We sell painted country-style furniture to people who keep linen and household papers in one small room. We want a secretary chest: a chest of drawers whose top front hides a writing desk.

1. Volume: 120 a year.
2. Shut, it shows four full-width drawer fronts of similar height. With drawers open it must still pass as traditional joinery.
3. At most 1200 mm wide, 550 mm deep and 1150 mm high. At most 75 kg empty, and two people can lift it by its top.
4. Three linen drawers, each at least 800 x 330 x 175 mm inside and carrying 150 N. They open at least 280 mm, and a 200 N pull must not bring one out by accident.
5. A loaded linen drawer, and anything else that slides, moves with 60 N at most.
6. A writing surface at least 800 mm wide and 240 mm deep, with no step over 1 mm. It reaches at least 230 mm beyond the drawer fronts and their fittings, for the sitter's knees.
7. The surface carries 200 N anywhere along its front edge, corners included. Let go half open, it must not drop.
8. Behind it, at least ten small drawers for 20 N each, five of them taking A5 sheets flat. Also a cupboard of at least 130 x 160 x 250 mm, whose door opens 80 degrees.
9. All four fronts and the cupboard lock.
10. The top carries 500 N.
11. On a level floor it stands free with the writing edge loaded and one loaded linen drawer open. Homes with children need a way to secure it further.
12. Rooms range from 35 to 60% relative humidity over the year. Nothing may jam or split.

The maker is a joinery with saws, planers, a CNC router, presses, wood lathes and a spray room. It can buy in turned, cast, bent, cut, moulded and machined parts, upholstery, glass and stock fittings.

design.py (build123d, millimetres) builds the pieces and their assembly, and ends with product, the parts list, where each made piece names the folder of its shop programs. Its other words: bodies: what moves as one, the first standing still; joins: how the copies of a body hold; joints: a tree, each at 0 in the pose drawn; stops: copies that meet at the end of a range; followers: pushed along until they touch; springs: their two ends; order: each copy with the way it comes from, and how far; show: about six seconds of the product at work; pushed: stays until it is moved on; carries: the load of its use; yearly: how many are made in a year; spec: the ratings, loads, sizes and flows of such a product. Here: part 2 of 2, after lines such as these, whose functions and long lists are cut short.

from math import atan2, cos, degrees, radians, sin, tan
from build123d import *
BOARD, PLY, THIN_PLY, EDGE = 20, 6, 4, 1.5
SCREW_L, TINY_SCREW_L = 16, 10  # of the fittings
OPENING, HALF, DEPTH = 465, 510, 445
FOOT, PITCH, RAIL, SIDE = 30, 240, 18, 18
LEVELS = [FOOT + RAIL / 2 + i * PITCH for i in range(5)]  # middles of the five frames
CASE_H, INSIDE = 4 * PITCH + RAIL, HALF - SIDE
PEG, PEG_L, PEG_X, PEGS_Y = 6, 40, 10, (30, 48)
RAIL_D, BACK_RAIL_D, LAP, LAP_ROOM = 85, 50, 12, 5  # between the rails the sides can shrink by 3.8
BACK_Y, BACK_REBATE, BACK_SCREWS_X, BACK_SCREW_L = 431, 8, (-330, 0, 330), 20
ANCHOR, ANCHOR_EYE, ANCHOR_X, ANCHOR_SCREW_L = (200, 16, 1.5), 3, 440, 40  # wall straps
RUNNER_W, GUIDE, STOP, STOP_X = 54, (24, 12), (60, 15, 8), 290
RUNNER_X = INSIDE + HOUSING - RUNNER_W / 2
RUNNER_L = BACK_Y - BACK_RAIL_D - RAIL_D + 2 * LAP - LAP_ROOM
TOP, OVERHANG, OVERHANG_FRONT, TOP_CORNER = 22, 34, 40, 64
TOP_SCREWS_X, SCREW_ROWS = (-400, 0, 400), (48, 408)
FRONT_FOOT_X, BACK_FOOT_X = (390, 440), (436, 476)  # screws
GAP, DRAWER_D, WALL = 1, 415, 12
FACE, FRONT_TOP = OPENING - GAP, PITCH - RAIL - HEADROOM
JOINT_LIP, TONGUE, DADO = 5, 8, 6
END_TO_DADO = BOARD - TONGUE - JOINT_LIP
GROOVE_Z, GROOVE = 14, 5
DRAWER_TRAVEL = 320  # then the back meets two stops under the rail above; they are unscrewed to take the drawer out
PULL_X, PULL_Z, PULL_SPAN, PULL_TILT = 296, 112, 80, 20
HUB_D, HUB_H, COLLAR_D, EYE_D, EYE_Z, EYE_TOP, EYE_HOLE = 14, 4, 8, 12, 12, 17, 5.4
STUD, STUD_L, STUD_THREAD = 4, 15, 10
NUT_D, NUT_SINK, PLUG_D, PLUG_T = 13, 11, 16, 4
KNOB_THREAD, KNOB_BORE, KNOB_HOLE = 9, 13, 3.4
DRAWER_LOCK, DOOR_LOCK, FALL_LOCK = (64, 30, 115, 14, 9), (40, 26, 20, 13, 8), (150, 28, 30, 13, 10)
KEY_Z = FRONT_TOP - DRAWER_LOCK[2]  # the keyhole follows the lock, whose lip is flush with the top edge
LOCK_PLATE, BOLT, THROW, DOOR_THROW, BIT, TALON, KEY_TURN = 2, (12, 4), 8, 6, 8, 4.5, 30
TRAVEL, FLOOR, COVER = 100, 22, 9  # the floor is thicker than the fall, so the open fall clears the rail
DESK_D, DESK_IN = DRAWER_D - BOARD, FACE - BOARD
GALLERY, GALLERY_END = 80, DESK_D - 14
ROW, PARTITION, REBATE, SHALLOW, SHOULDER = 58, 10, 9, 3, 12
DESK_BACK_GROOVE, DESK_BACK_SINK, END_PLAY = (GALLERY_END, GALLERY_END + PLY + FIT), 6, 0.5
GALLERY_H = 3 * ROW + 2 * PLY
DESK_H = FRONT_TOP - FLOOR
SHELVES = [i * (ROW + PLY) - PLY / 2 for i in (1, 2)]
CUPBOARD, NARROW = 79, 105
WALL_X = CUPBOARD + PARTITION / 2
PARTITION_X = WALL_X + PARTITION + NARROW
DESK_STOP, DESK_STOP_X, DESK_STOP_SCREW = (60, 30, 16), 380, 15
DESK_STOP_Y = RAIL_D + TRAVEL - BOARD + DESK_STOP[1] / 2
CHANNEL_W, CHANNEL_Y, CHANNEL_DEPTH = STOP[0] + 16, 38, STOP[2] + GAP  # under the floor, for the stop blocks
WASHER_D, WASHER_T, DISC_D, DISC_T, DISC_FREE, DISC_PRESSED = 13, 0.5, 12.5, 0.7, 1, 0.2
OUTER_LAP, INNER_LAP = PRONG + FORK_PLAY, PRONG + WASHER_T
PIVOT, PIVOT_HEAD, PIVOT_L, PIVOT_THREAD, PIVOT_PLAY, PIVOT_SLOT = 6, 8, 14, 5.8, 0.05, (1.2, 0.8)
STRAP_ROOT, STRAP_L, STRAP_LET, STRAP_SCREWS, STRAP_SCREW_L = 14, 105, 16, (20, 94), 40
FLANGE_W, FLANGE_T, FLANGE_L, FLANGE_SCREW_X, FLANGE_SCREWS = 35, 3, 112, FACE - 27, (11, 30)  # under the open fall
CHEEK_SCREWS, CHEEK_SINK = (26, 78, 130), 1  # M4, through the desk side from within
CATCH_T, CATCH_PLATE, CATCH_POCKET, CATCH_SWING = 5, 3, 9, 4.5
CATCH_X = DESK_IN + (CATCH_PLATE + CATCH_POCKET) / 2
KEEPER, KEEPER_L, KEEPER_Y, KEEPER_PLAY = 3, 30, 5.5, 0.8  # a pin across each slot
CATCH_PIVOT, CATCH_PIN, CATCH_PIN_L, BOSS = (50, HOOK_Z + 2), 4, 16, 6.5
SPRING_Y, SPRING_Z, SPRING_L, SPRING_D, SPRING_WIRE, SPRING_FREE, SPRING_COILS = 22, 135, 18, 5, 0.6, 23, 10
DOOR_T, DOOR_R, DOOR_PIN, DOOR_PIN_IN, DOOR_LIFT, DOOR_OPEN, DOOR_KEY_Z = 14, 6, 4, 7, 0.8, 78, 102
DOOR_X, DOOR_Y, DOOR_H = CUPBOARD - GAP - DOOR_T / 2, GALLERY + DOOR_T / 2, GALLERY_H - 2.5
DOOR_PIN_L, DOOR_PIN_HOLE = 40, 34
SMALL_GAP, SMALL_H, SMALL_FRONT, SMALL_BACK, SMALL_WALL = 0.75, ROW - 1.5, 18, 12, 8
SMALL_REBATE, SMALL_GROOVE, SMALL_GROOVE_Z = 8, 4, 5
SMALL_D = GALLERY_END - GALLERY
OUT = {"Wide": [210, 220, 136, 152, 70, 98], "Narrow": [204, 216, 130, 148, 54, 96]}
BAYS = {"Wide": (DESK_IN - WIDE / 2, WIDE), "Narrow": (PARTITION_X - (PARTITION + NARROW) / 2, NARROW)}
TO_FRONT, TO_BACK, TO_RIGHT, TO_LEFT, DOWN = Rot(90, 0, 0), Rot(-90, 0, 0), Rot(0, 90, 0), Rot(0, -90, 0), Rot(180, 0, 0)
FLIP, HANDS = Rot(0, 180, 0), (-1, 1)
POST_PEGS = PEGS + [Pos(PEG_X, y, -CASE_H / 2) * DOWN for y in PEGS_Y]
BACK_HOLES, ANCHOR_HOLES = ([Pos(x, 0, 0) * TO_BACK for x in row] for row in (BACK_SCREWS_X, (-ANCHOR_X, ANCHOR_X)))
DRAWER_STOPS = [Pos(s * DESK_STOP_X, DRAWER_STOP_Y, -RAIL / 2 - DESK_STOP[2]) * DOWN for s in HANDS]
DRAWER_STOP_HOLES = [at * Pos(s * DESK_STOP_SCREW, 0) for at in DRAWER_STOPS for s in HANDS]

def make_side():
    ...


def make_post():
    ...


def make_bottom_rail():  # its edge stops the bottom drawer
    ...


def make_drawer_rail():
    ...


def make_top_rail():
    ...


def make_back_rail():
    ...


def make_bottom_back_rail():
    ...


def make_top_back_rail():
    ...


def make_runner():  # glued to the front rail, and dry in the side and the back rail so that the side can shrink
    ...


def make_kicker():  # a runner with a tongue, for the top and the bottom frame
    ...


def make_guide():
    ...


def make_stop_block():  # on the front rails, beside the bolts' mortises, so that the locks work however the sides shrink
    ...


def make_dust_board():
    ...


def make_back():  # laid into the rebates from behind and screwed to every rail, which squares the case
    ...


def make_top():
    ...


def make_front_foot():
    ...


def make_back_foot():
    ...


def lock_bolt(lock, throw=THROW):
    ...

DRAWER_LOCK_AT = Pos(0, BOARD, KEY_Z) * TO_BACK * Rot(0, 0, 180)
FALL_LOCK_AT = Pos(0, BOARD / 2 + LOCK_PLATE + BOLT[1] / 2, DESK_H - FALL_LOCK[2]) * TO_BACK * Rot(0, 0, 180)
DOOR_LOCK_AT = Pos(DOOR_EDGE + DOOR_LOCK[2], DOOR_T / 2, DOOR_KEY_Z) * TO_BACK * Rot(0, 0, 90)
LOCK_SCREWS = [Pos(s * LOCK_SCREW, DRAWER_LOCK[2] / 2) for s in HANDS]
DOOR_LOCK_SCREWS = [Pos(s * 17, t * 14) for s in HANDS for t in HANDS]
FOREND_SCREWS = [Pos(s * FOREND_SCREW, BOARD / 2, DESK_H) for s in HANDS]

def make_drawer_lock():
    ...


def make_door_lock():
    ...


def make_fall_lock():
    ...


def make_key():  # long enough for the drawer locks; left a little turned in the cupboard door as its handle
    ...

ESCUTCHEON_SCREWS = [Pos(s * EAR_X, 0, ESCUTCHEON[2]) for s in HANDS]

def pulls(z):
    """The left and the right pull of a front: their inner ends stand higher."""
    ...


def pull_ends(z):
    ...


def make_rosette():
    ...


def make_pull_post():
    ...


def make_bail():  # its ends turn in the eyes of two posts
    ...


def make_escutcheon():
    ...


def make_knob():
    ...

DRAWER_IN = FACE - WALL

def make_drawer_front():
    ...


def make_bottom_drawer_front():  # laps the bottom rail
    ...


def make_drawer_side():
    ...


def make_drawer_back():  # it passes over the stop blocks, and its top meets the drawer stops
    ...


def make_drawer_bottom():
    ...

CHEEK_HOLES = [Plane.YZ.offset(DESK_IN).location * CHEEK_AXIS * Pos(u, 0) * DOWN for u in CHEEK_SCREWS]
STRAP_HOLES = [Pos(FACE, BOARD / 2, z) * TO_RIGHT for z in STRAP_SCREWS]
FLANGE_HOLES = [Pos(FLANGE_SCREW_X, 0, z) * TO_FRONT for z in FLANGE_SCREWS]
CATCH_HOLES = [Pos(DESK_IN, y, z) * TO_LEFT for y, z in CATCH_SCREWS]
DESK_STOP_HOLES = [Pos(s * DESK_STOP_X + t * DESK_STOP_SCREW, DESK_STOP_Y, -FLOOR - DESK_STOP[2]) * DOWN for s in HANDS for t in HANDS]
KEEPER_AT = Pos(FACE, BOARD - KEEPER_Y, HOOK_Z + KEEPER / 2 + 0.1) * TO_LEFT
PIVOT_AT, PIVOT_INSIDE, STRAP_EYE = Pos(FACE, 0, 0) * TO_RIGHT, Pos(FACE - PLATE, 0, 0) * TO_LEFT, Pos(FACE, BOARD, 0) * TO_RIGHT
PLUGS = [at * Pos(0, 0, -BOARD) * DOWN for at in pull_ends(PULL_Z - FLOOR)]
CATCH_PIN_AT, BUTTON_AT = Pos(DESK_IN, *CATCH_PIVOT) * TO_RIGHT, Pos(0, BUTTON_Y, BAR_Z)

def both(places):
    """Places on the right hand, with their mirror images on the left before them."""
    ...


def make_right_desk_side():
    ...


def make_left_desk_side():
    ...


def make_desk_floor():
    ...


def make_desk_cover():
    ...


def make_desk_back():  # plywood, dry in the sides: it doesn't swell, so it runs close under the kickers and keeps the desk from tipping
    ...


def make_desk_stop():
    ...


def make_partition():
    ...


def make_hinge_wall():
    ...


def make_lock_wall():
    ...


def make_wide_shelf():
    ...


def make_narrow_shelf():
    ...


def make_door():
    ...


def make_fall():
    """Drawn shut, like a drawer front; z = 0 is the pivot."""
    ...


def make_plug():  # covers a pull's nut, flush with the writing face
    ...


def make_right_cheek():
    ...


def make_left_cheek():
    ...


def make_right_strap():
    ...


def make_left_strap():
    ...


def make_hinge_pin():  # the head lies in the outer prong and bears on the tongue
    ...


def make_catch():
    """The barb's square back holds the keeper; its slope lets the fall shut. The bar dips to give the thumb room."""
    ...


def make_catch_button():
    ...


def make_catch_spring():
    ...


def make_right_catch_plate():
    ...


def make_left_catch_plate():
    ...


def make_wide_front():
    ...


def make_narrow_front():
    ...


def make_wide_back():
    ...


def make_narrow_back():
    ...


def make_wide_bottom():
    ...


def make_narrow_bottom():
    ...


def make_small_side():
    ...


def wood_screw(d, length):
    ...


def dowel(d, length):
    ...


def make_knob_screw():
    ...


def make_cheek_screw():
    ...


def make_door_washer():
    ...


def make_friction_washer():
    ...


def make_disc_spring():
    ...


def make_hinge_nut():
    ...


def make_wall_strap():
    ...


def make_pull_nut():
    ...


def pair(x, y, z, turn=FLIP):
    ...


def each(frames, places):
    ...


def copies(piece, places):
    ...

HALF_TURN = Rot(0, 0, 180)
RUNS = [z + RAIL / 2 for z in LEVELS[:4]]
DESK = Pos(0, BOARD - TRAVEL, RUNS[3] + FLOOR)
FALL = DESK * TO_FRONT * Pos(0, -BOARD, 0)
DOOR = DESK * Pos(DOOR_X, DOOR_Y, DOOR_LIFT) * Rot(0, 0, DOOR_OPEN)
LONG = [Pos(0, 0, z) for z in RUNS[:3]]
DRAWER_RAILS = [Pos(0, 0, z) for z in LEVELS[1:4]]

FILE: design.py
SMALL = {kind: [DESK * Pos(HANDS[i % 2] * x, GALLERY - out, i // 2 * (ROW + PLY)) for i, out in enumerate(OUT[kind])] for kind, (x, _) in BAYS.items()}
ALL_SMALL = SMALL["Wide"] + SMALL["Narrow"]

PULL_ENDS = each(LONG, pull_ends(PULL_Z)) + each([FALL], pull_ends(PULL_Z - FLOOR))
BAILS = each(each(LONG, pulls(PULL_Z)), [Pos(0, 0, EYE_Z)]) + each(each([FALL], pulls(PULL_Z - FLOOR)), [Pos(0, 0, EYE_Z) * TO_BACK])
KEYHOLES = each(LONG, [Pos(0, 0, KEY_Z) * TO_FRONT]) + [FALL * Pos(0, 0, DESK_H - FALL_LOCK[2]) * TO_FRONT]
SMALL_SIDES = [at for kind, (_, bay) in BAYS.items()
               for at in each(SMALL[kind], pair(bay / 2 - SMALL_GAP - SMALL_WALL, (SMALL_D + SMALL_FRONT - SMALL_BACK) / 2, 0, HALF_TURN))]
KICKERS = [pair(RUNNER_X, RAIL_D - LAP + RUNNER_L / 2, z, HALF_TURN) for z in (LEVELS[0], LEVELS[4])]
BACK = [Pos(0, BACK_Y + THIN_PLY, z) for z in LEVELS]
PIVOT_ENDS = each([DESK], both([PIVOT_INSIDE]))
SMALL_BACK_AT = [Pos(0, SMALL_D, 0) * HALF_TURN]
SMALL_BOTTOM_AT = [Pos(0, SMALL_FRONT - SMALL_GROOVE + 0.5, SMALL_GROOVE_Z)]

if __name__ == "__main__":
    assembly = Compound(children=[
        *copies(make_side(), pair(INSIDE, 0, LEVELS[2])),  # Side
        *copies(make_post(), pair(OPENING, 0, LEVELS[2])),  # Post
        Pos(0, 0, LEVELS[0]) * make_bottom_rail(),  # Bottom rail-1
        *copies(make_drawer_rail(), DRAWER_RAILS),  # Drawer rail
        Pos(0, 0, LEVELS[4]) * make_top_rail(),  # Top rail-1
        Pos(0, BACK_Y, LEVELS[0]) * make_bottom_back_rail(),  # Bottom back rail-1
        *copies(make_back_rail(), [Pos(0, BACK_Y, z) for z in LEVELS[1:4]]),  # Back rail
        Pos(0, BACK_Y, LEVELS[4]) * FLIP * make_top_back_rail(),  # Top back rail-1
        *copies(dowel(PEG, PEG_L), each(each(pair(OPENING, 0, LEVELS[2]), POST_PEGS), [DOWN])),  # Peg
        *copies(make_kicker(), KICKERS[0]),  # Bottom runner
        *copies(make_runner(), [Pos(s * RUNNER_X, RAIL_D - LAP, z) for z in LEVELS[1:4] for s in HANDS]),  # Runner
        *copies(make_kicker(), each(KICKERS[1], [DOWN])),  # Kicker
        *copies(make_guide(), [Pos(s * (OPENING + GUIDE[0] / 2), RAIL_D - LAP, z) for z in RUNS for s in HANDS]),  # Guide
        *copies(make_stop_block(), [Pos(s * STOP_X, BOARD + y, z) for y, z in zip((0, 0, CHANNEL_Y), RUNS[1:]) for s in HANDS]),  # Stop block
        *copies(make_desk_stop(), each(DRAWER_RAILS, DRAWER_STOPS)),  # Drawer stop
        *copies(wood_screw(3.5, 30), each(DRAWER_RAILS, DRAWER_STOP_HOLES)),  # Drawer stop screw
        Pos(0, RAIL_D - LAP, LEVELS[0]) * make_dust_board(),  # Dust board-1
        BACK[2] * make_back(),  # Back-1
        *copies(wood_screw(3, BACK_SCREW_L), each(BACK, BACK_HOLES)),  # Back screw
        *copies(make_wall_strap(), each(BACK[-1:], ANCHOR_HOLES)),  # Wall strap
        *copies(wood_screw(4, ANCHOR_SCREW_L), each(each(BACK[-1:], ANCHOR_HOLES), [Pos(0, 0, ANCHOR_EYE)])),  # Wall strap screw
        Pos(0, 0, FOOT + CASE_H) * make_top(),  # Top-1
        *copies(wood_screw(4, 35), [Pos(x, y, LEVELS[4] - RAIL / 2) * DOWN for y in SCREW_ROWS for x in TOP_SCREWS_X]),  # Top screw
        *copies(make_front_foot(), pair(HALF, 0, FOOT / 2)),  # Front foot
        *copies(make_back_foot(), pair(HALF, DEPTH, FOOT / 2)),  # Back foot
        *copies(wood_screw(4, 45), [Pos(s * x, y, RUNS[0]) for y, row in zip(SCREW_ROWS, (FRONT_FOOT_X, BACK_FOOT_X)) for s in HANDS for x in row]),  # Foot screw

        LONG[0] * make_bottom_drawer_front(),  # Bottom drawer front-1
        *copies(make_drawer_front(), LONG[1:]),  # Drawer front
        *copies(make_drawer_side(), each(LONG, pair(DRAWER_IN, (DRAWER_D + JOINT_LIP) / 2, 0, HALF_TURN))),  # Drawer side
        *copies(make_drawer_back(), each(LONG, [Pos(0, DRAWER_D - END_TO_DADO, 0)])),  # Drawer back
        *copies(make_drawer_bottom(), each(LONG, [Pos(0, BOARD - GROOVE + 0.5, GROOVE_Z)])),  # Drawer bottom
        *copies(make_drawer_lock(), each(LONG, [DRAWER_LOCK_AT])),  # Drawer lock
        *copies(lock_bolt(DRAWER_LOCK), each(LONG, [DRAWER_LOCK_AT])),  # Drawer bolt
        *copies(wood_screw(3, SCREW_L), each(each(LONG, [DRAWER_LOCK_AT]), LOCK_SCREWS) + each([FALL], FOREND_SCREWS)),  # Lock screw
        *copies(make_rosette(), PULL_ENDS),  # Rosette
        *copies(make_pull_post(), PULL_ENDS),  # Pull post
        *copies(make_pull_nut(), each(PULL_ENDS, [Pos(0, 0, NUT_SINK - BOARD) * DOWN])),  # Pull nut
        *copies(make_bail(), BAILS),  # Bail
        *copies(make_escutcheon(), KEYHOLES),  # Escutcheon
        *copies(wood_screw(2, TINY_SCREW_L), each(KEYHOLES, ESCUTCHEON_SCREWS)),  # Escutcheon screw

        DESK * make_desk_floor(),  # Desk floor-1
        DESK * make_left_desk_side(),  # Left desk side-1
        DESK * make_right_desk_side(),  # Right desk side-1
        DESK * Pos(0, GALLERY_END, -DESK_BACK_SINK) * make_desk_back(),  # Desk back-1
        DESK * Pos(0, 0, GALLERY_H) * make_desk_cover(),  # Desk cover-1
        *copies(make_partition(), [DESK * Pos(s * PARTITION_X, GALLERY, 0) for s in HANDS]),  # Partition

        DESK * Pos(-WALL_X, GALLERY, 0) * make_lock_wall(),  # Lock wall-1
        DESK * Pos(WALL_X, GALLERY, 0) * make_hinge_wall(),  # Hinge wall-1
        *copies(make_wide_shelf(), [DESK * at for z in SHELVES for at in pair(BAYS["Wide"][0], GALLERY, z)]),  # Wide shelf

        *copies(make_narrow_shelf(), [DESK * Pos(s * BAYS["Narrow"][0], GALLERY, z - PLY / 2) for z in SHELVES for s in HANDS]),  # Narrow shelf
        *copies(make_desk_stop(), [DESK * Pos(s * DESK_STOP_X, DESK_STOP_Y, -FLOOR - DESK_STOP[2]) * DOWN for s in HANDS]),  # Desk stop
        *copies(wood_screw(3.5, 30), each([DESK], DESK_STOP_HOLES)),  # Stop screw

        DOOR * make_door(),  # Door-1
        *copies(dowel(DOOR_PIN, DOOR_PIN_L), [DOOR * Pos(0, 0, -DOOR_PIN_IN + 0.1), DOOR * Pos(0, 0, DOOR_H + DOOR_PIN_IN - 0.1) * DOWN]),  # Door pin
        DESK * Pos(DOOR_X, DOOR_Y, 0) * make_door_washer(),  # Door washer-1
        DESK * Pos(STOP[0] / 2 - CUPBOARD, GALLERY + DOOR_T, 0) * make_stop_block(),  # Door stop-1
        DOOR * DOOR_LOCK_AT * make_door_lock(),  # Door lock-1
        DOOR * DOOR_LOCK_AT * lock_bolt(DOOR_LOCK, DOOR_THROW),  # Door bolt-1
        DOOR * DOOR_LOCK_AT * Rot(0, 0, KEY_TURN) * make_key(),  # Key-1
        *copies(wood_screw(2, TINY_SCREW_L), each([DOOR * DOOR_LOCK_AT], DOOR_LOCK_SCREWS)),  # Door lock screw

        FALL * make_fall(),  # Fall-1
        FALL * FALL_LOCK_AT * make_fall_lock(),  # Fall lock-1
        FALL * FALL_LOCK_AT * lock_bolt(FALL_LOCK),  # Fall bolt-1
        *copies(dowel(KEEPER, KEEPER_L), each([FALL], both([KEEPER_AT]))),  # Keeper
        FALL * make_left_strap(),  # Left strap-1
        FALL * make_right_strap(),  # Right strap-1
        *copies(wood_screw(3.5, STRAP_SCREW_L), each([FALL], both(STRAP_HOLES))),  # Strap screw
        *copies(wood_screw(3.5, SCREW_L), each([FALL], both(FLANGE_HOLES))),  # Flange screw
        *copies(make_plug(), each([FALL], PLUGS)),  # Plug
        DESK * make_left_cheek(),  # Left cheek-1
        DESK * make_right_cheek(),  # Right cheek-1
        *copies(make_cheek_screw(), each(each([DESK], both(CHEEK_HOLES)), [Pos(0, 0, 0.4 - CHEEK_SINK)])),  # Cheek screw
        *copies(make_hinge_pin(), each([DESK], both([PIVOT_AT]))),  # Hinge pin
        *copies(make_friction_washer(), each(PIVOT_ENDS, [Pos(0, 0, -INNER_LAP)])),  # Friction washer
        *copies(make_disc_spring(), each(PIVOT_ENDS, [Pos(), Pos(0, 0, DISC_T)])),  # Disc spring
        *copies(make_hinge_nut(), each(PIVOT_ENDS, [Pos(0, 0, DISC_T + DISC_FREE - DISC_PRESSED)])),  # Hinge nut
        *copies(make_catch(), [DESK * Pos(s * CATCH_X, 0, 0) for s in HANDS]),  # Catch
        *copies(make_catch_button(), [DESK * Pos(s * CATCH_X, 0, 0) * BUTTON_AT for s in HANDS]),  # Catch button
        *copies(make_catch_spring(), [DESK * Pos(s * CATCH_X, SPRING_Y, SPRING_Z) for s in HANDS]),  # Catch spring
        *copies(dowel(CATCH_PIN, CATCH_PIN_L), each([DESK], both([CATCH_PIN_AT]))),  # Catch pin
        DESK * make_left_catch_plate(),  # Left catch plate-1
        DESK * make_right_catch_plate(),  # Right catch plate-1
        *copies(wood_screw(3, SCREW_L), each([DESK], both(CATCH_HOLES))),  # Catch screw

        *copies(make_wide_front(), SMALL["Wide"]),  # Wide front
        *copies(make_wide_back(), each(SMALL["Wide"], SMALL_BACK_AT)),  # Wide back
        *copies(make_wide_bottom(), each(SMALL["Wide"], SMALL_BOTTOM_AT)),  # Wide bottom
        *copies(make_narrow_front(), SMALL["Narrow"]),  # Narrow front
        *copies(make_narrow_back(), each(SMALL["Narrow"], SMALL_BACK_AT)),  # Narrow back
        *copies(make_narrow_bottom(), each(SMALL["Narrow"], SMALL_BOTTOM_AT)),  # Narrow bottom
        *copies(make_small_side(), SMALL_SIDES),  # Small side
        *copies(make_knob(), each(ALL_SMALL, [Pos(0, 0, SMALL_H / 2) * TO_FRONT])),  # Knob
        *copies(make_knob_screw(), each(ALL_SMALL, [Pos(0, SMALL_FRONT, SMALL_H / 2) * TO_BACK])),  # Knob screw
    ])


# The product
def made(material, finish, *names):
    return {name: {"folder": name.lower().replace(" ", "_"), "material": material, "finish": finish} for name in names}


def bought(what, *names, **more):
    return {name: {"bought": what, **more} for name in names}


def lot(piece, count=1, i=0):
    """The names of the i-th lot of so many copies."""
    return [f"{piece}-{i * count + k + 1}" for k in range(count)]


def put(names, way=(0, 0, 1), travel=30):
    return {"put": [names] if isinstance(names, str) else names, "from": list(way), "travel": travel}


def group(name, steps, way, travel):
    return [{"group": name, "steps": steps}, put("@" + name, way, travel)]


def glue(firsts, seconds):
    return [[a, b, "glue"] for a in firsts for b in seconds]


def joint(name, kind, on, at, axis, **more):
    return {"name": name, "type": kind, "on": on, "moves": name, "at": list(at.position), "axis": list(axis), **more}


def stop(name, at, *between):
    return {"joint": name, "at": at, "between": list(between)}


GREEN, RED, IRON = "#587a50 paint", "#c4845a paint", "blackened steel"
LEFT, RIGHT, FRONT, REAR, BELOW, ABOVE = (-1, 0, 0), (1, 0, 0), (0, -1, 0), (0, 1, 0), (0, 0, -1), (0, 0, 1)
# Runners, guides and the edges that ride on them are waxed after gluing
pieces = {
    **made("pine", GREEN, "Side", "Post", "Bottom rail", "Drawer rail", "Top rail", "Top", "Front foot", "Back foot",
           "Drawer front", "Bottom drawer front", "Left desk side", "Right desk side"),
    **made("pine", RED, "Fall", "Plug", "Door", "Partition", "Lock wall", "Hinge wall", "Wide front", "Narrow front"),
    **made("pine", "pine", "Back rail", "Bottom back rail", "Top back rail", "Guide", "Drawer side", "Drawer back"),
    **made("pine", "#a8703a varnish", "Small side", "Wide back", "Narrow back"),
    **made("plywood", "#6b4e2a varnish", "Wide bottom", "Narrow bottom"),
    **made("plywood", RED, "Desk floor", "Desk cover", "Wide shelf", "Narrow shelf"),
    **made("plywood", "plywood", "Back", "Dust board", "Drawer bottom", "Desk back"),
    **made("beech", "beech", "Runner", "Kicker", "Stop block", "Desk stop"),
    "Bottom runner": {"folder": "kicker", "material": "beech", "finish": "beech"},
    "Door stop": {"folder": "stop_block", "material": "beech", "finish": "beech"},
    "Drawer stop": {"folder": "desk_stop", "material": "beech", "finish": "beech"},
    **made("brass CC754S", "brass", "Rosette"),
    **made("brass CC754S", "bronze", "Escutcheon"),  # brass that is darkened after polishing
    **made("brass C360", "brass", "Pull post", "Knob", "Catch button"),
    **made("brass C260", "brass", "Bail"),
    **made("structural steel S355", GREEN, "Left cheek", "Right cheek"),
    **made("cast steel", GREEN, "Left strap", "Right strap"),
    **made("phosphor bronze", "bronze", "Hinge pin"),
    **made("structural steel S355", "zinc steel", "Catch"),
    **made("mild steel S235", IRON, "Left catch plate", "Right catch plate"),
    **made("spring steel", "steel", "Catch spring"),
    **bought("WOOD 4x35", "Top screw"), **bought("WOOD 4x45", "Foot screw"), **bought("WOOD 3.5x30", "Stop screw", "Drawer stop screw"),
    **bought("WOOD 3x16", "Lock screw", "Catch screw"), **bought("WOOD 3.5x40", "Strap screw", finish=GREEN), **bought("ISO10642 M4x16, thread lock", "Cheek screw"),
    **bought("WOOD 3.5x16", "Flange screw", finish=GREEN), **bought("WOOD 3x20", "Back screw"), **bought("WOOD 4x40", "Wall strap screw"),
    **bought("furniture anti-tip strap 200, with wall screw and plug", "Wall strap", material="PA6", finish="white plastic"),
    **bought("fluted beech dowel 6x40", "Peg", material="beech", finish="beech"),
    **bought("bronze thrust washer 6.2x13x0.5", "Friction washer", material="phosphor bronze", finish="bronze"),
    **bought("disc spring DIN 2093 A 12.5", "Disc spring", material="spring steel", finish=IRON),
    **bought("ISO4035 M6, thread lock", "Hinge nut", finish=IRON),
    **bought("ISO7045 M3x25, thread lock", "Knob screw"), **bought("ISO7089 M4", "Door washer"),
    **bought("ISO2338 4x40", "Door pin"), **bought("ISO2338 4x16", "Catch pin"), **bought("ISO2338 3x30", "Keeper"),
    **bought("flange nut DIN 6923 M4, thread lock", "Pull nut", material="steel", finish="zinc steel", threads=[{"male": False, "d": 4, "pitch": 0.7, "from": [0, 0, 0], "to": [0, 0, 4.6]}]),
    **bought("WOOD 2x10", "Escutcheon screw", "Door lock screw", finish="brass"),
    **bought("half-mortise drawer lock, 115 to pin", "Drawer lock", "Drawer bolt", material="steel", finish=IRON),
    **bought("half-mortise cupboard lock, 20 to pin", "Door lock", "Door bolt", material="steel", finish=IRON),
    **bought("mortise cabinet lock, 30 to pin", "Fall lock", "Fall bolt", material="steel", finish=GREEN),
    **bought("cabinet key", "Key", material="steel", finish="brass"),
}
pieces["Knob"]["threads"] = [{"male": False, "d": 3, "pitch": 0.5, "from": [0, 0, 0], "to": [0, 0, KNOB_THREAD]}]
pieces["Pull post"]["threads"] = [{"male": True, "d": STUD, "pitch": 0.7, "from": [0, 0, -STUD_L], "to": [0, 0, STUD_THREAD - STUD_L]}]
pieces["Hinge pin"]["threads"] = [{"male": True, "d": PIVOT, "pitch": 1, "from": [0, 0, -PIVOT_L], "to": [0, 0, PIVOT_THREAD - PIVOT_L]}]
bodies, joins, joints, stops, springs = {"case": ["Side-1"]}, [], [], [], []

# Case: five frames go into the right side, and the left side closes them
# The runners lie dry on the back rails, so each back rail is glued in first, and its frame follows
FRONT_RAILS = ["Bottom rail-1", *lot("Drawer rail", 3), "Top rail-1"]
BACK_RAILS = ["Bottom back rail-1", *lot("Back rail", 3), "Top back rail-1"]
TOP_PEGS, BOTTOM_PEGS = lot("Peg", 2, 1) + lot("Peg", 2, 2), lot("Peg", 2) + lot("Peg", 2, 3)
order = [put("Side-2"), put("Post-2", FRONT)]
for i, (rail, back_rail) in enumerate(zip(FRONT_RAILS, BACK_RAILS)):
    runners = lot("Bottom runner", 2) if i == 0 else lot("Kicker", 2) if i == 4 else lot("Runner", 2, i - 1)
    steps = [put(rail), put(runners, ABOVE if i < 4 else BELOW)]
    joins += glue([rail], lot("Post", 2) + runners) + glue([back_rail], lot("Side", 2))
    if i == 0:
        steps += [put("Dust board-1")]
        order += group("footed back rail", [put(back_rail), put(lot("Back foot", 2), BELOW), put(lot("Foot screw", 4, 1), ABOVE, 50)], LEFT, 40)
    else:
        order += [put(back_rail, LEFT, 40)]
    if i < 4:
        blocks = lot("Stop block", 2, i - 1) if i else []
        steps += [put(lot("Guide", 2, i) + blocks)]
        joins += glue([rail], blocks) + [[a, b, "glue"] for a, b in zip(runners, lot("Guide", 2, i))]
    order += group(f"frame {i + 1}", steps, LEFT, 40)
order += group("left side", [put("Side-1"), put("Post-1", FRONT)], LEFT, 40)
order += [put(TOP_PEGS, ABOVE, 50), put(BOTTOM_PEGS, BELOW, 50), put("Top-1"), put(lot("Top screw", 6), BELOW, 40),
          put(lot("Front foot", 2), BELOW), put(lot("Foot screw", 4), ABOVE, 50), put("Back-1", REAR), put(lot("Back screw", 15), REAR),
          put(lot("Wall strap", 2), REAR), put(lot("Wall strap screw", 2), REAR, 50)]
for i in (0, 1):
    joins += glue([f"Side-{i + 1}"], [f"Post-{i + 1}", "Back-1"]) + glue([f"Post-{i + 1}"], lot("Peg", 4, i))
joins += glue(["Top rail-1"], TOP_PEGS) + glue(["Bottom rail-1"], BOTTOM_PEGS) + glue(["Dust board-1"], ["Bottom rail-1", *lot("Bottom runner", 2)])


def fit_front(i, body, outside, inside):
    """Pulls and escutcheon of the i-th front: their steps of assembly, and their bails' joints."""
    steps = [put(lot("Rosette", 4, i) + lot("Escutcheon", 1, i), outside), put(lot("Escutcheon screw", 2, i), outside)]
    for k in (2 * i, 2 * i + 1):
        name, axis = f"bail {k + 1}", Plane(BAILS[k]).x_dir
        first, second = lot("Pull post", 2, k)
        bodies[name] = lot("Bail", 1, k)
        joints.append(joint(name, "hinge", body, BAILS[k], -axis, slack=True))
        steps += group(f"pull {k + 1}", [put(bodies[name]), put(first, axis), put(second, -axis)], outside, 40)
    bodies[body] += lot("Rosette", 4, i) + lot("Pull post", 4, i) + lot("Pull nut", 4, i) + lot("Escutcheon", 1, i) + lot("Escutcheon screw", 2, i) + lot("Lock screw", 2, i)
    return steps + [put(lot("Pull nut", 4, i), inside)]


def fit_bolt(name, body, at, bolt, lock, throw=THROW):
    bodies[name] = [bolt]
    joints.append(joint(name, "slide", body, at, Plane(at).y_dir, range=[0, throw], holds_by=[bolt, lock]))
    stops.extend([stop(name, 0, bolt, lock), stop(name, throw, bolt, lock)])


# Desk
SHUT = {f"{kind.lower()} drawer {i + 1}": -out for kind in OUT for i, out in enumerate(OUT[kind])}
CLEARED, PRESSED = {**SHUT, "door": -DOOR_OPEN}, {"catch 1": CATCH_SWING, "catch 2": CATCH_SWING}
BESIDE_DOOR = {name: SHUT[name] for name in ("narrow drawer 2", "narrow drawer 4", "narrow drawer 6")}
DOOR_WIDE = 2 * degrees(atan2(CUPBOARD - DOOR_X, DOOR_T / 2)) - DOOR_OPEN
DESK_SIDES, WALLS = ["Left desk side-1", "Right desk side-1"], ["Partition-1", "Lock wall-1", "Hinge wall-1", "Partition-2"]
CHEEKS, STRAPS, PLATES = ([f"{hand} {piece}-1" for hand in ("Left", "Right")] for piece in ("cheek", "strap", "catch plate"))
bodies["desk"] = ["Desk floor-1", "Desk back-1", "Desk cover-1", "Door stop-1", "Door washer-1", *DESK_SIDES, *WALLS, *CHEEKS, *PLATES,
                  *lot("Wide shelf", 4), *lot("Narrow shelf", 4), *lot("Desk stop", 2), *lot("Stop screw", 4), *lot("Cheek screw", 6),
                  *lot("Hinge pin", 2), *lot("Friction washer", 2), *lot("Disc spring", 4), *lot("Hinge nut", 2),
                  *lot("Catch pin", 2), *lot("Catch spring", 2), *lot("Catch screw", 4)]
bodies["fall"] = ["Fall-1", "Fall lock-1", *STRAPS, *lot("Strap screw", 4), *lot("Flange screw", 4), *lot("Keeper", 2), *lot("Plug", 4)]
bodies["door"] = ["Door-1", "Door lock-1", *lot("Door pin", 2), *lot("Door lock screw", 4)]
bodies["key"] = ["Key-1"]
DOOR_INSIDE, KEY_AT = Plane(DOOR * DOOR_LOCK_AT).z_dir, DOOR * DOOR_LOCK_AT
# Both catches hold the shut fall, the hinges' friction holds it on its way, and open it lies on the pads of the cheeks
joints += [joint("desk", "slide", "case", DESK, REAR, range=[0, TRAVEL], after={**CLEARED, "fall": -90}),
           joint("fall", "hinge", "desk", DESK, RIGHT, range=[-90, 0], after={**CLEARED, **PRESSED}, holds_by=["Friction washer-1", STRAPS[0]]),
           joint("door", "hinge", "desk", DOOR, ABOVE, range=[-DOOR_OPEN, round(DOOR_WIDE, 1)], after=BESIDE_DOOR),
           joint("key", "hinge", "door", KEY_AT, DOOR_INSIDE, range=[-KEY_TURN, 180 - KEY_TURN], holds_by="hand")]
stops += [stop("desk", 0, "Desk stop-1", "Drawer rail-3"), stop("desk", TRAVEL, "Desk floor-1", "Stop block-5"),
          stop("fall", 0, STRAPS[0], CHEEKS[0]), stop("fall", 0, STRAPS[1], CHEEKS[1]), stop("fall", -90, "Fall-1", DESK_SIDES[0]),
          stop("door", -DOOR_OPEN, "Door-1", "Door stop-1"), stop("door", round(DOOR_WIDE, 1), "Door-1", "Hinge wall-1")]
fit_bolt("door bolt", "door", KEY_AT, "Door bolt-1", "Door lock-1", DOOR_THROW)
fit_bolt("fall bolt", "fall", FALL * FALL_LOCK_AT, "Fall bolt-1", "Fall lock-1")
joins += glue(["Desk floor-1", "Desk cover-1"], WALLS + DESK_SIDES) + glue(["Desk back-1"], ["Desk floor-1"])
joins += glue(["Desk floor-1"], ["Door stop-1"]) + glue(["Door-1"], lot("Door pin", 2)) + glue(["Fall-1"], lot("Keeper", 2) + lot("Plug", 4))
door = [put("Door-1"), put(["Door lock-1", "Door bolt-1"], DOOR_INSIDE), put(lot("Door lock screw", 4), DOOR_INSIDE),
        put("Door pin-1", BELOW, DOOR_PIN_L), put("Door pin-2", ABOVE, DOOR_PIN_L)]
fall = [put("Fall-1"), put(["Fall lock-1", "Fall bolt-1"], FRONT, 60), put(lot("Lock screw", 2, 3), FRONT), put("Keeper-1", LEFT, 40), put("Keeper-2", RIGHT, 40)]
desk = [put("Desk floor-1"), put(WALLS), put(["Door stop-1", "Door washer-1"]), *group("hung door", door, ABOVE, 30), put("Desk cover-1")]
for i, (out, inward) in enumerate([(LEFT, RIGHT), (RIGHT, LEFT)]):
    name, (catch,), (spring,), (pin,) = f"catch {i + 1}", lot("Catch", 1, i), lot("Catch spring", 1, i), lot("Catch pin", 1, i)
    x = HANDS[i] * CATCH_X
    bodies[name] = [catch, f"Catch button-{i + 1}"]
    joints.append(joint(name, "hinge", "desk", DESK * Pos(x, *CATCH_PIVOT), RIGHT, range=[0, CATCH_SWING]))
    stops += [stop(name, at, catch, DESK_SIDES[i]) for at in (0, CATCH_SWING)]
    springs.append({"copy": spring, "from": ["desk", list((DESK * Pos(x, SPRING_Y, SPRING_Z)).position)],
                    "to": [name, list((DESK * Pos(x, SPRING_Y, SPRING_Z + SPRING_L)).position)]})
    joins += glue([pin], [DESK_SIDES[i]]) + [[*bodies[name], "glue"]]
    joins += glue([f"Wide shelf-{i + 1}", f"Wide shelf-{i + 3}"], [DESK_SIDES[i], f"Partition-{i + 1}"])
    joins += glue([f"Narrow shelf-{i + 1}", f"Narrow shelf-{i + 3}"], [WALLS[i + 1], f"Partition-{i + 1}"])
    side = [put(DESK_SIDES[i]), put(pin, inward), *group(f"lever {i + 1}", [put(copy) for copy in bodies[name]], inward, 30),
            *(put(copy, inward) for copy in (spring, PLATES[i], lot("Catch screw", 2, i)))]
    hinge = [put(CHEEKS[i]), put(lot("Friction washer", 1, i), FRONT), put(STRAPS[i], FRONT, 50), put(lot("Hinge pin", 1, i), out),
             *(put(copy, inward) for copy in lot("Disc spring", 2, i) + lot("Hinge nut", 1, i))]
    side += group(f"hinge {i + 1}", hinge, out, 50)
    desk += group(f"desk side {i + 1}", side + [put(lot("Cheek screw", 3, i), inward)], out, 50)
desk += [put(lot("Wide shelf", 4) + lot("Narrow shelf", 4), REAR, SMALL_D + 20), put("Desk back-1", ABOVE, FRONT_TOP)]
desk += group("fitted fall", fall, FRONT, FLANGE_L + 30) + [put(lot("Flange screw", 4), BELOW)]
desk += [put(lot("Strap screw", 2, i), out, 50) for i, out in enumerate([LEFT, RIGHT])]
desk += [{**put("Key-1", -DOOR_INSIDE, 15), "turn": {"at": list(KEY_AT.position), "axis": list(DOOR_INSIDE), "angle": -KEY_TURN}}]
order += group("desk box", desk, FRONT, DESK_D) + [put(lot("Desk stop", 2), BELOW), put(lot("Stop screw", 4), BELOW, 40)]

# Long drawers
for i, front in enumerate(["Bottom drawer front-1", *lot("Drawer front", 2)]):
    name, sides, back, bottom = f"long drawer {i + 1}", lot("Drawer side", 2, i), lot("Drawer back", 1, i), lot("Drawer bottom", 1, i)
    (lock,), (bolt,) = lot("Drawer lock", 1, i), lot("Drawer bolt", 1, i)
    bodies[name] = [front, lock, *sides, *back, *bottom]
    first = {"after": {**CLEARED, "fall": -90}} if i == 2 else {}  # the open fall's bails hang in the top drawer's way
    joints.append(joint(name, "slide", "case", LONG[i], FRONT, range=[0, DRAWER_TRAVEL], **first))
    stops.append(stop(name, 0, front, f"Stop block-{2 * i - 1}" if i else "Bottom rail-1"))
    stops += [stop(name, DRAWER_TRAVEL, *back, copy) for copy in lot("Drawer stop", 2, i)]
    fit_bolt(f"drawer bolt {i + 1}", name, LONG[i] * DRAWER_LOCK_AT, bolt, lock)
    joins += glue([front, *back, *bottom], sides) + glue(bottom, [front, *back])
    steps = [put(front), put([lock, bolt], REAR), put(lot("Lock screw", 2, i), REAR), *fit_front(i, name, FRONT, REAR),
             put(bottom, REAR), put(back, REAR), put(sides[0], LEFT), put(sides[1], RIGHT)]
    order += group(f"built {name}", steps, FRONT, DRAWER_D + 30)
    # Its stops are screwed under the rail above while it stands half open
    half_open = {copy: [0, -DRAWER_D / 2, 0] for part in (name, f"drawer bolt {i + 1}", f"bail {2 * i + 1}", f"bail {2 * i + 2}") for copy in bodies[part]}
    order += [{**put(names, BELOW, 40), "aside": half_open} for names in (lot("Drawer stop", 2, i), lot("Drawer stop screw", 4, i))]
order += fit_front(3, "fall", BELOW, ABOVE) + [put(lot("Plug", 4))]

# Small drawers
for k, (name, shut) in enumerate(SHUT.items()):
    front, back, bottom = (f"{name.split()[0].title()} {piece}-{k % 6 + 1}" for piece in ("front", "back", "bottom"))
    sides, knob, screw = lot("Small side", 2, k), f"Knob-{k + 1}", f"Knob screw-{k + 1}"
    bodies[name] = [front, back, bottom, knob, screw, *sides]
    joints.append(joint(name, "slide", "desk", ALL_SMALL[k], FRONT, range=[shut, SMALL_D + shut], comes_out=True))
    stops.append(stop(name, shut, back, "Desk back-1"))
    joins += glue([front, back, bottom], sides) + glue([bottom], [front, back])
    steps = [put(front), put(screw, REAR), put(knob, FRONT), put(bottom, REAR), put(back, REAR), put(sides[0], LEFT), put(sides[1], RIGHT)]
    order += group(f"built {name}", steps, FRONT, SMALL_D)

product = {
    "name": "Secretary chest", "yearly": 120, "pieces": pieces, "bodies": bodies, "joins": joins, "joints": joints,
    "stops": stops, "springs": springs, "order": order,
    "followers": [{"joint": "door bolt", "between": ["Door bolt-1", "Key-1"], "pushed": True}],
    "carries": [{"on": ["Fall-1"], "newtons": 200}, {"on": ["Top-1"], "newtons": 500}, {"on": ["Drawer bottom-2"], "newtons": 150}],
    "show": [{"move": CLEARED, "seconds": 0.9},
             {"move": {"key": 180 - KEY_TURN}, "seconds": 0.3},
             {"move": {"fall": -80, "bail 7": -80, "bail 8": -80, **PRESSED}, "seconds": 0.8},  # the keepers press the catches down
             {"move": {"fall": -90, "bail 7": -90, "bail 8": -90}, "seconds": 0.2},
             {"move": dict.fromkeys(PRESSED, 0), "seconds": 0.1},
             {"move": {"desk": TRAVEL}, "seconds": 0.6},
             {"move": {"long drawer 2": 250, "bail 3": 70, "bail 4": 70}, "seconds": 0.8},
             {"move": {"long drawer 2": 0, "bail 3": 0, "bail 4": 0}, "seconds": 0.7},
             {"move": {"desk": 0}, "seconds": 0.6},
             {"move": PRESSED, "seconds": 0.2},
             {"move": {"fall": 0, "bail 7": 0, "bail 8": 0}, "seconds": 0.9},
             {"move": dict.fromkeys(["key", *PRESSED], 0), "seconds": 0.2},
             {"move": dict.fromkeys(CLEARED, 0), "seconds": 0.9}],
    "spec": {"size": [2 * (HALF + OVERHANG), None, FOOT + CASE_H + TOP],
             "loads": [{"on": "Fall-1", "newtons": 200, "way": list(BELOW), "at": list((FALL * Pos(DESK_IN - BOARD, BOARD, DESK_H - EDGE)).position)}],
             "work": [{"drive": "key", "by": "finger", "out": "door bolt", "travel": DOOR_THROW, "newtons": 5}]},
}
